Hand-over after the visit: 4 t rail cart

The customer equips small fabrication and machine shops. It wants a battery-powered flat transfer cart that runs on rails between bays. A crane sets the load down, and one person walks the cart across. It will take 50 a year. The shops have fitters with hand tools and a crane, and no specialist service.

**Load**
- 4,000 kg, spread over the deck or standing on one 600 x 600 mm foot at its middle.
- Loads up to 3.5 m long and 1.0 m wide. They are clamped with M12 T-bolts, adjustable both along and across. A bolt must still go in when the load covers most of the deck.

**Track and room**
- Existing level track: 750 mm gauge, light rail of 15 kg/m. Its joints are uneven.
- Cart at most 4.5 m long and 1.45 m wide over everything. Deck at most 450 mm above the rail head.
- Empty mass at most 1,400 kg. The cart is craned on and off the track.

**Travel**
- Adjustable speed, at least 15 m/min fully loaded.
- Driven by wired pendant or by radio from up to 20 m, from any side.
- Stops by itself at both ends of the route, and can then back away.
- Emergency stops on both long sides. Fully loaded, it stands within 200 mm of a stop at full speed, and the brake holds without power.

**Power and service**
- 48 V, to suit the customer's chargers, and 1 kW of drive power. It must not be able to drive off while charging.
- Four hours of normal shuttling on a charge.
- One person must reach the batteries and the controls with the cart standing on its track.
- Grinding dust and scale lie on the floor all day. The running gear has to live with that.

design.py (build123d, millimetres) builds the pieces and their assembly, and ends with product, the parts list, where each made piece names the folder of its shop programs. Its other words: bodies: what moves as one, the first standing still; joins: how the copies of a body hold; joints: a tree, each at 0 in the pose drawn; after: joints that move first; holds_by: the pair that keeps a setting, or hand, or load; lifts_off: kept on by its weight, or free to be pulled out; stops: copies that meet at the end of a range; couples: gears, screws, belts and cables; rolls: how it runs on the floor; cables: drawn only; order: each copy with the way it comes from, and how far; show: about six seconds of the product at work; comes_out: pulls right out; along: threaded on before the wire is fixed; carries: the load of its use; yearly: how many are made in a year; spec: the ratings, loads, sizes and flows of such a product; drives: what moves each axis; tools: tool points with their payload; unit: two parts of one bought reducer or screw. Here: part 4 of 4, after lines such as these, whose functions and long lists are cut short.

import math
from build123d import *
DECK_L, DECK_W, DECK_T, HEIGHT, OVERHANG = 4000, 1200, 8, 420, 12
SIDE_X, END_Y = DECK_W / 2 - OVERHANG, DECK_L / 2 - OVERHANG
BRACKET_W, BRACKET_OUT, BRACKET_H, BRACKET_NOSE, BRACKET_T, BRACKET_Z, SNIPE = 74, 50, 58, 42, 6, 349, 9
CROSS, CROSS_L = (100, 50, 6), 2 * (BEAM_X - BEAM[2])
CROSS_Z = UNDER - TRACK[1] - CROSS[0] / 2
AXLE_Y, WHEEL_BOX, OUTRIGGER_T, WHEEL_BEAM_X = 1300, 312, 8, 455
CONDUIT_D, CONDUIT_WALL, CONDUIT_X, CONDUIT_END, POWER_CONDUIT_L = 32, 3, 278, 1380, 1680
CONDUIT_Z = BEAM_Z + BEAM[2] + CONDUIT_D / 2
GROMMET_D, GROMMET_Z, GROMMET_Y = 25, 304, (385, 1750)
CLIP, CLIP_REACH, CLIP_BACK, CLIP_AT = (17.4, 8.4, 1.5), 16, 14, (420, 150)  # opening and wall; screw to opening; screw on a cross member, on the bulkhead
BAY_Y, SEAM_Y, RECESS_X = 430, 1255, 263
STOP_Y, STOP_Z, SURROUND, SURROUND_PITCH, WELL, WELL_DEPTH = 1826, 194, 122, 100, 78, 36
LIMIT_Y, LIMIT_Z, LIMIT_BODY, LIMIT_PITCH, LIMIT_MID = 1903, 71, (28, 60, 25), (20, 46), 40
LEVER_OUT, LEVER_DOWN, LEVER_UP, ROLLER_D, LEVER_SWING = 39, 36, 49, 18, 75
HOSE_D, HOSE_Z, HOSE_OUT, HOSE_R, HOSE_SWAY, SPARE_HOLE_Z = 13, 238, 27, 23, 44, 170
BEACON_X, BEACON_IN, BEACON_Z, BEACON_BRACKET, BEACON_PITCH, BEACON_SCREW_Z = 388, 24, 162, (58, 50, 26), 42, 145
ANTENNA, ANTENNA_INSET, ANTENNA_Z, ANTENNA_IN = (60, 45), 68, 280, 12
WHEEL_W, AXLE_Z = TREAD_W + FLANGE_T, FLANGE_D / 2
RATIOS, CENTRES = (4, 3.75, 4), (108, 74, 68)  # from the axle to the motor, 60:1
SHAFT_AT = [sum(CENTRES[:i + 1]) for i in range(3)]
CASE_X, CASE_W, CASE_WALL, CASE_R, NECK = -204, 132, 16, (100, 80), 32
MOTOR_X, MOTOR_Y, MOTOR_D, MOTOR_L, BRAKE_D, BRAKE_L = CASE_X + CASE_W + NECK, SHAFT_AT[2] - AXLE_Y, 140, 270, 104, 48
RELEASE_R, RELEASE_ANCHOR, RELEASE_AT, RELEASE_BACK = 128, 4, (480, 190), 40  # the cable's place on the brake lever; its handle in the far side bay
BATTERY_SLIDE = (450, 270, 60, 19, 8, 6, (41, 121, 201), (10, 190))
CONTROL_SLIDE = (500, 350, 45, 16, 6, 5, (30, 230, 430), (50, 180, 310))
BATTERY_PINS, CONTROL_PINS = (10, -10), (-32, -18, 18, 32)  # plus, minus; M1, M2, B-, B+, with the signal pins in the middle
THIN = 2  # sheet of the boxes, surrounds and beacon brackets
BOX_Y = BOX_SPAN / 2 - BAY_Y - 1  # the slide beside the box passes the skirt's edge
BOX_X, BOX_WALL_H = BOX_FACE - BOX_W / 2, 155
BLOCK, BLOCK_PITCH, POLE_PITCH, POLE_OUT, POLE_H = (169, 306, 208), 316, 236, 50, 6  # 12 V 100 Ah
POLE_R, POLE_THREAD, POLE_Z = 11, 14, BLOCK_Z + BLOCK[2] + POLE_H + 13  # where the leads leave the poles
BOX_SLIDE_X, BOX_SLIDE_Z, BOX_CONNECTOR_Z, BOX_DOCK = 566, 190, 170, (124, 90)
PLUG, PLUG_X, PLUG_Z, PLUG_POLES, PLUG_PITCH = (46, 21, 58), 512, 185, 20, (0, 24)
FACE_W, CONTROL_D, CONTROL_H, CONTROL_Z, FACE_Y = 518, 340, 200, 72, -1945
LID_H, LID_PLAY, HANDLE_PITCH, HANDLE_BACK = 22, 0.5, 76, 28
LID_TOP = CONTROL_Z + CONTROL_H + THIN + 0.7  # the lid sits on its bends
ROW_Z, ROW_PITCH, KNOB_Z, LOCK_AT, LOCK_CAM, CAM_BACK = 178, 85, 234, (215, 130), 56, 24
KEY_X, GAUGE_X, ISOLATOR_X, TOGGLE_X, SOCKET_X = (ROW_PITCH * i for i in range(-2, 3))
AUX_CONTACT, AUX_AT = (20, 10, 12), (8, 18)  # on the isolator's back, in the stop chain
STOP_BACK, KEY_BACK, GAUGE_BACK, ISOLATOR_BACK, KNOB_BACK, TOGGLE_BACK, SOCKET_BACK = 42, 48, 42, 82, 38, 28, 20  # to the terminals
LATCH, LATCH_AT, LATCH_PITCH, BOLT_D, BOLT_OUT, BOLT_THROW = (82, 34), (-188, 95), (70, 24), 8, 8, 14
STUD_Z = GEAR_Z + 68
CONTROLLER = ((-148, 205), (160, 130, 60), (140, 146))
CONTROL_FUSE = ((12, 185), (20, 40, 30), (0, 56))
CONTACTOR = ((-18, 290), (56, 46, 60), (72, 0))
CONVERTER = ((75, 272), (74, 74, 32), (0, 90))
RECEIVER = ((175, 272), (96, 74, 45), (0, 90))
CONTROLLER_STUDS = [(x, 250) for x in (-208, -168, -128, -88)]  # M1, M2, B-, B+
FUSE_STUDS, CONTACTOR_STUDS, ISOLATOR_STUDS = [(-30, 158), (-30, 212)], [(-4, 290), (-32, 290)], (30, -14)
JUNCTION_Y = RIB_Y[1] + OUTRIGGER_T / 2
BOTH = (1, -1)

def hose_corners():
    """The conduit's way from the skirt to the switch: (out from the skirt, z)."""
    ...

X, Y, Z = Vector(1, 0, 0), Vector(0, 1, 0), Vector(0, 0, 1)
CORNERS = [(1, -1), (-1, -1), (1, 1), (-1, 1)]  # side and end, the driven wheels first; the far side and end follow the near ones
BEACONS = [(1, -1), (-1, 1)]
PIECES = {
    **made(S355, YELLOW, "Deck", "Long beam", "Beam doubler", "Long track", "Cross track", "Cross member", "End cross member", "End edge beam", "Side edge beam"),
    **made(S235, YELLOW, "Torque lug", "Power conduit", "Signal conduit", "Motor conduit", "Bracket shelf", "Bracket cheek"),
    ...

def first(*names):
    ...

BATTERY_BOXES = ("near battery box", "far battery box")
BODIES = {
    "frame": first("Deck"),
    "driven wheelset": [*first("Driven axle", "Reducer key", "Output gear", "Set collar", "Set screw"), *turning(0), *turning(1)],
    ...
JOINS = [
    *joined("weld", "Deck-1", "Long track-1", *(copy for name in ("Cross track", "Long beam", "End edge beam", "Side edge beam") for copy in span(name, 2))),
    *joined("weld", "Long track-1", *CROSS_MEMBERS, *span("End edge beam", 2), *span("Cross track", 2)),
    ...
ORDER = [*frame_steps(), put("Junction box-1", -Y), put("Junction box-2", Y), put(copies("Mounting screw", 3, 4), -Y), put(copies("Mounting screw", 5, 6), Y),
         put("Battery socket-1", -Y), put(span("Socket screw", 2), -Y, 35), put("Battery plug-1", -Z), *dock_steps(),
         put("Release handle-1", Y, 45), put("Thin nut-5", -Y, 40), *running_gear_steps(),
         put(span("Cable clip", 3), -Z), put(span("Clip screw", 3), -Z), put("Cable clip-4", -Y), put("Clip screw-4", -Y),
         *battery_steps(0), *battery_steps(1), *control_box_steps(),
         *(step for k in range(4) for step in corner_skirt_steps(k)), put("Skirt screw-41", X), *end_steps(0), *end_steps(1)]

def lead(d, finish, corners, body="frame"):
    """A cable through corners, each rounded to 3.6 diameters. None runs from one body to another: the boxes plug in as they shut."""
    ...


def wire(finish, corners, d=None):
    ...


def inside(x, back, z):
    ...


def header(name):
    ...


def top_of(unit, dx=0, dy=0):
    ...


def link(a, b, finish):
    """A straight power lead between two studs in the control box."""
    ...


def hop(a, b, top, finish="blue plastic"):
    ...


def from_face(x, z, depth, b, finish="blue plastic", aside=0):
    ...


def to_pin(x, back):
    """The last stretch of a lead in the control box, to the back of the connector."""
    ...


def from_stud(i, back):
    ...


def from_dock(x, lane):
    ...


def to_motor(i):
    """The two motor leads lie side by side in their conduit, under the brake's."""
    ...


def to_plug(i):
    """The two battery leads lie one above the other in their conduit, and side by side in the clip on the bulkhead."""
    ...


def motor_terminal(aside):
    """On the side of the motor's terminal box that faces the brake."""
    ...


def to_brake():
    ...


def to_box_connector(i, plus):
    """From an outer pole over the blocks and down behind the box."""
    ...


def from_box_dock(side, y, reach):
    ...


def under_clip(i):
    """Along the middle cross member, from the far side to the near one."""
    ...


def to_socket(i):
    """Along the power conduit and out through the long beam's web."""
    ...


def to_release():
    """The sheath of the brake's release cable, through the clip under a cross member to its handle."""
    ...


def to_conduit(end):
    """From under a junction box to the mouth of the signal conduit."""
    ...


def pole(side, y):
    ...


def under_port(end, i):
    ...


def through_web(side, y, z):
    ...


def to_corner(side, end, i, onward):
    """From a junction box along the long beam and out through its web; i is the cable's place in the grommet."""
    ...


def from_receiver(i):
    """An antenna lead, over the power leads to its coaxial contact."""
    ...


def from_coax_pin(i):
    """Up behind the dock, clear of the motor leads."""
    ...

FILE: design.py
def coax_through_web(side):
    """Under the stop button's cable, in a corner that has no beacon."""
    y, z = side * GROMMET_Y[1], GROMMET_Z - SIGNAL - 0.4
    return [*through_web(side, y, z), (side * COAX_X, y, z)]


def to_side_antenna():
    y = ANTENNA_INSET - END_Y
    return [*from_coax_pin(0), (-CHANNEL_X, COAX_LANES[0], COAX_Z), *coax_through_web(-1), (-COAX_X, y, ANTENNA_Z), (ANTENNA_IN - SIDE_X, y, ANTENNA_Z)]


def to_end_antenna():
    """Over the multicore in the signal conduit, across in the clip under the last cross member, and out through the other beam's web."""
    clip_y, clip_z = JUNCTION_Y - CLIP_BACK - CLIP_REACH, CROSS_Z - (CROSS[0] + CLIP[1]) / 2
    x = SIDE_X - ANTENNA_INSET
    return [*from_coax_pin(1), *((-CONDUIT_X, along, COAX_Z) for along in (COAX_LANES[1], -CONDUIT_END, CONDUIT_END, clip_y)),
            (-CLIP_RUN, clip_y, clip_z), (CLIP_RUN, clip_y, clip_z), (CHANNEL_X, clip_y, COAX_Z), (CHANNEL_X, JUNCTION_Y + 40, COAX_Z),
            *coax_through_web(1), (x, END_Y - 90, ANTENNA_Z), (x, END_Y - ANTENNA_IN, ANTENNA_Z)]


POWER, MULTICORE, FOUR_CORE, SIGNAL, WIRE, SHEATH = 8, 8.5, 6, 5, 4, 7  # 16 mm2; 12 x 0.5 mm2; 4 x 0.5 mm2; 2 x 0.75 mm2; sleeved control wires
COAX, COAX_LANES, COAX_X, COAX_Z = 5, (-1529, -1522), 400, CONDUIT_Z + 7  # RG58
LANES, INBOARD_X, CHANNEL_X, CLIP_RUN, OVER_BLOCKS_X = [-1466, -1478, -1500, -1514], 222, 300, 170, 415
OUTER_POLE, INNER_POLE = (BLOCK_PITCH + POLE_PITCH) / 2, (BLOCK_PITCH - POLE_PITCH) / 2
PLUG_Y, PLUG_TOP = BAY_Y + 1 - PLUG[1] / 2, PLUG_Z + PLUG[2]
SIGNAL_PLUG = [top_of(CONTROLLER, dx, -45) for dx in (0, -12, 12)]  # speed knob, key input, relay board
RED, BLACK, ORANGE = "red rubber", "black rubber", "orange rubber"

CABLES = [
    *(lead(POWER, BLACK, [pole(side, POLE_R - INNER_POLE), pole(side, INNER_POLE - POLE_R)], box) for side, box in zip(BOTH, BATTERY_BOXES)),
    *(to_box_connector(i, plus) for i in (0, 1) for plus in (True, False)),
    lead(POWER, BLACK, [*from_box_dock(-1, BATTERY_PINS[1], 40), *under_clip(0), *from_box_dock(1, BATTERY_PINS[1], 40)[::-1]]),
    lead(POWER, BLACK, [*from_box_dock(-1, BATTERY_PINS[0], 40), *under_clip(1), (CLIP_RUN + 40, 70, CONDUIT_Z + 14), *to_socket(0)]),
    lead(POWER, RED, [*from_box_dock(1, BATTERY_PINS[0], 60), (CONDUIT_X - 35, 70, GROMMET_Z), *to_socket(1)]),
    lead(POWER, BLACK, to_plug(0)), lead(POWER, RED, to_plug(1)), lead(POWER, ORANGE, to_motor(0)), lead(POWER, ORANGE, to_motor(1)),
    wire(ORANGE, from_stud(0, 302), POWER), wire(ORANGE, from_stud(1, 284), POWER), wire(BLACK, from_stud(2, 258), POWER),
    wire(RED, [inside(ISOLATOR_STUDS[0], ISOLATOR_BACK, ROW_Z), inside(ISOLATOR_STUDS[0], 140, ROW_Z), *to_pin(CONTROL_PINS[3], 290)], POWER),
    wire(RED, [inside(ISOLATOR_STUDS[1], ISOLATOR_BACK, ROW_Z), inside(ISOLATOR_STUDS[1], ISOLATOR_BACK + 15, ROW_Z),
               inside(FUSE_STUDS[0][0], 137, STUD_Z), inside(FUSE_STUDS[0][0], FUSE_STUDS[0][1] - 6, STUD_Z)], POWER),
    link(FUSE_STUDS[1], CONTACTOR_STUDS[0], RED), link(CONTACTOR_STUDS[1], CONTROLLER_STUDS[3], RED),
    hop(inside(*FUSE_STUDS[1], STUD_Z + 6), top_of(CONTROL_FUSE, 0, 12), 182, "red plastic"),
    from_face(KEY_X, ROW_Z, KEY_BACK, top_of(CONTROL_FUSE, 0, -12), "red plastic", -2),
    from_face(KEY_X, ROW_Z - 6, KEY_BACK, SIGNAL_PLUG[1], "red plastic", -7),
    wire("black plastic", [inside(CONTROLLER_STUDS[2][0], CONTROLLER_STUDS[2][1] + 6, STUD_Z), inside(CONTROLLER_STUDS[2][0], 322, STUD_Z),
                           (top_of(CONVERTER, -20)[0], FACE_Y + 322, STUD_Z), (*top_of(CONVERTER, -20, 20)[:2], STUD_Z), top_of(CONVERTER, -20, 20)]),
    *(wire(finish, [inside(KEY_X + aside, KEY_BACK, ROW_Z + 6), *(inside(KEY_X + aside, KEY_BACK + 18, z) for z in (ROW_Z + 6, top)), (*end[:2], top), end])
      for finish, aside, top, end in (("red plastic", 0, 250, top_of(CONVERTER, -20, 8)), ("blue plastic", 6, 242, header("reset")))),
    wire("blue plastic", [inside(GAUGE_X, GAUGE_BACK, ROW_Z + 18), inside(GAUGE_X, 90, ROW_Z + 18), (*top_of(CONVERTER, -20, -8)[:2], ROW_Z + 18),
                          top_of(CONVERTER, -20, -8)]),
    hop(top_of(CONVERTER, 10, -20), header("supply"), 150, "red plastic"),
    hop(header("contactor"), top_of(CONTACTOR, 0, -16), 170), hop(header("controller"), SIGNAL_PLUG[2], 206),
    hop(header("radio"), top_of(RECEIVER, -32, -20), 165),
    *(wire("black plastic", from_receiver(i)) for i in (0, 1)), lead(COAX, BLACK, to_side_antenna()), lead(COAX, BLACK, to_end_antenna()),
    from_face(ISOLATOR_X, KNOB_Z, KNOB_BACK, SIGNAL_PLUG[0]),
    from_face(ISOLATOR_X + AUX_AT[0], ROW_Z + AUX_AT[1], ISOLATOR_BACK, header("isolator")),
    from_face(TOGGLE_X, ROW_Z, TOGGLE_BACK, header("selector")), from_face(SOCKET_X, ROW_Z, SOCKET_BACK, header("pendant")),
    wire("grey rubber", [header("field"), (*header("field")[:2], 186), inside(0, 250, 186), *to_pin(0, 305)], MULTICORE),
    lead(MULTICORE, "grey rubber", [*from_dock(0, under_port(-1, 0).Y), under_port(-1, 0)]),
    lead(MULTICORE, "grey rubber", to_conduit(-1) + to_conduit(1)[::-1]),
    lead(FOUR_CORE, BLACK, to_brake()),
    lead(SIGNAL, BLACK, [motor_terminal(12), motor_terminal(12) + X * 60, (motor_terminal(12).X + 60, MOTOR_Y, AXLE_Z + BRAKE_D / 2)]),
    lead(SHEATH, "black plastic", to_release()),
    lead(2, "steel", [(MOTOR_X + MOTOR_L + x, MOTOR_Y + RELEASE_R, AXLE_Z) for x in (0, 21)]),
    *(to_corner(side, end, 0, lambda y, z: [(side * 450, y, z), (side * 450, end * STOP_Y, STOP_Z),
                                            (side * (SIDE_X + THIN - WELL_DEPTH - STOP_BACK), end * STOP_Y, STOP_Z)]) for side, end in CORNERS),
    *(to_corner(1, end, 1, lambda y, z: [(480, y, z), (480, end * LIMIT_Y, HOSE_Z),
                                         *((SIDE_X + out, end * LIMIT_Y, height) for out, height in hose_corners())]) for end in (-1, 1)),
    *(to_corner(side, end, -1, lambda y, z: [(side * BEACON_X, y, z), (side * BEACON_X, y, 110), (side * BEACON_X, end * (END_Y - BEACON_IN), 110),
                                             (side * BEACON_X, end * (END_Y - BEACON_IN), BEACON_Z - 12)]) for side, end in BEACONS),
]

PAYLOAD_KG = 4000

product = {
    "name": "Battery rail transfer cart, 4 t",
    "yearly": 50,
    "pieces": PIECES,
    "bodies": BODIES,
    "joins": JOINS,

    "joints": [
        {"name": "driven axle", "type": "hinge", "on": "frame", "moves": "driven wheelset", "at": [0, -AXLE_Y, AXLE_Z], "axis": [-1, 0, 0]},
        {"name": "idle axle", "type": "hinge", "on": "frame", "moves": "idle wheelset", "at": [0, AXLE_Y, AXLE_Z], "axis": [-1, 0, 0]},
        *({"name": name, "type": "hinge", "on": "frame", "moves": name, "at": [CASE_X + CASE_W / 2, reach - AXLE_Y, AXLE_Z], "axis": [-1, 0, 0]}
          for name, reach in zip(("slow countershaft", "fast countershaft", "rotor"), SHAFT_AT)),
        # A cam on the floor swings each lever, and the spring in its switch brings it back to the middle
        *({"name": name, "type": "hinge", "on": "frame", "moves": name, "at": [SIDE_X + 20, end * LIMIT_Y, LIMIT_Z], "axis": [1, 0, 0],
           "range": [-LEVER_SWING, LEVER_SWING], "holds_by": "load"}
          for name, end in (("front lever", -1), ("rear lever", 1))),
        {"name": "control box", "type": "slide", "on": "frame", "moves": "control box", "at": [0, FACE_Y, CONTROL_Z], "axis": [0, -1, 0],
         "range": [0, CONTROL_SLIDE[1]], "holds_by": first("Control slide rail", "Control slide bar"), "after": {"bolt": BOLT_THROW}},
        # Two keepers hold the lid on while the box is in.
        {"name": "lid", "type": "slide", "on": "control box", "moves": "lid", "at": [0, FACE_Y + CONTROL_D / 2, LID_TOP], "axis": [0, 0, 1],
         "range": [0, LID_H], "lifts_off": True, "comes_out": True, "after": {"bolt": BOLT_THROW, "control box": CONTROL_SLIDE[1]}},
        # Drawn by its vents, a battery box stops with both blocks clear of the deck and its bracket.
        *({"name": name, "type": "slide", "on": "frame", "moves": name, "at": [side * BOX_X, side * BOX_Y, BOX_SLIDE_Z], "axis": [side, 0, 0],
           "range": [0, BATTERY_SLIDE[1]], "holds_by": [f"Battery slide rail-{n}", f"Battery slide bar-{n}"]} for name, side, n in zip(BATTERY_BOXES, BOTH, (2, 4))),
        {"name": "bolt", "type": "slide", "on": "control box", "moves": "bolt", "at": [LATCH_AT[0], FACE_Y - BOLT_OUT, LATCH_AT[1]], "axis": [1, 0, 0],
         "range": [0, BOLT_THROW], "holds_by": first("Latch plate", "Latch bolt")},
        # At 0 the lock is open; at 90 its cam stands in the slot of the cheek.
        {"name": "lock", "type": "hinge", "on": "control box", "moves": "lock cam", "at": [LOCK_AT[0], FACE_Y, LOCK_AT[1]], "axis": [0, 1, 0],
         "range": [0, 90], "holds_by": first("Lock body", "Lock plug")},
    ],
    "stops": [{"joint": name, "at": end, "between": [f"{kind} slide bar-{n}", f"{kind} slide rail-{n}"]}
              for name, kind, n, slide in (("control box", "Control", 1, CONTROL_SLIDE), (BATTERY_BOXES[0], "Battery", 1, BATTERY_SLIDE),
                                           (BATTERY_BOXES[1], "Battery", 3, BATTERY_SLIDE)) for end in (0, slide[1])],
    "couples": [
        {"follows": "slow countershaft", "drive": "driven axle", "ratio": -RATIOS[0], "between": first("Slow countershaft", "Output gear"), "unit": True},
        {"follows": "fast countershaft", "drive": "slow countershaft", "ratio": -RATIOS[1],
         "between": first("Fast countershaft", "Slow countershaft"), "unit": True},
        {"follows": "rotor", "drive": "fast countershaft", "ratio": -RATIOS[2], "between": first("Input pinion", "Fast countershaft"), "unit": True},
    ],
    # 6.4 N m x 60 x 0.85; the controller limits the current to twice the rated; 25 rpm is 19.6 m/min on the rail
    "drives": [{"joint": "driven axle", "by": first("Motor stator", "Motor rotor"), "rated": 325, "peak": 650, "speed": 150, "brake": True}],
    "rolls": {"along": [0, 1, 0], "wheels": [["driven axle", "Wheel-1"], ["idle axle", "Wheel-3"]], "driven_by": "driven axle"},
    "tools": [{"on": "Deck-1", "at": [0, 0, HEIGHT], "payload_kg": PAYLOAD_KG}],
    "carries": [{"on": ["Deck-1"], "newtons": round(PAYLOAD_KG * 9.81)}],
    # 48 V rail: four 12 V 100 Ah blocks in series, with a 100 A fuse on the plus pole of each box > the boxes' drawer connectors > battery plug
    #   > the control box's drawer connector > isolator > 63 A fuse > contactor > motor controller > motor (26 A, 52 A peak), all in 16 mm2.
    #   Both poles are insulated from the frame, and there is no mains on board. A box that is drawn out is cut off from the cart.
    #   The charger takes the place of the battery plug, so the cart cannot move while it charges.
    #   Main fuse > 5 A control fuse > key switch > gauge, converter (1.1 A) and the controller's key input, which precharges its capacitors.
    # 24 V rail, with the same minus: converter (5 A) > relay board (3.15 A fuse), about 2 A in all.
    #   Stop chain, all in series: the isolator's auxiliary contact > four stop buttons > the motor's thermal switch > the pendant's stop
    #   > the radio's stop > run relay.
    #   Opened, it takes the supply from contactor, brake, direction relays and the controller's enable input until the key is turned to start.
    #   Both stations' stops act in every mode. The toggle's first pole bridges only a station that is neither chosen nor there: the pendant while
    #   its socket is empty, the radio while no transmitter has been on since the key was turned on.
    #   The toggle's second pole feeds the direction contacts of the chosen station only, from the run relay.
    #   Receiver: two coaxial leads, by the drawer connector, to the antennas outside the far side and the far end; it takes the stronger signal.
    #   Contactor coil and brake each have a contact of their own behind the run relay, and a diode with a 33 V suppressor in series across them:
    #   the brake falls in 0.06 s after a stop, and the loaded cart stands in 20 + 101 mm from full speed.
    #   Contactor coil (0.35 A): from its contact to the controller's driver, which closes it after the precharge and won't start on welded tips.
    #   Brake (1 A): from its contact to the controller's driver, by the multicore and the front junction box. The controller lifts it once the motor
    #   holds, sets it at standstill after a ramp of 0.3 m/s2 (180 mm from full speed), and stops if its lead is broken.
    #   Two limit switches: each in series with the relay of its own direction. Two beacons (0.25 A): either direction relay.
    #   Speed knob and the board's direction contacts: the controller's signal plug.
    "cables": CABLES,
    "order": ORDER,
    "show": [{"move": {"driven axle": 400}, "seconds": 2.7}, {"move": {"rear lever": -35}, "light": True, "seconds": 0.4},
             {"move": {"rear lever": 0}, "seconds": 0.3}, {"move": {"driven axle": 0}, "seconds": 2.7}, {"move": {"front lever": 35}, "seconds": 0.4}],
    "spec": {"size": [DECK_W + 2 * (BRACKET_OUT - OVERHANG), DECK_L + 2 * (BRACKET_OUT - OVERHANG), HEIGHT], "grams": 1250000, "volts": 48,
             "watts": 1000, "run_hours": 4},
}
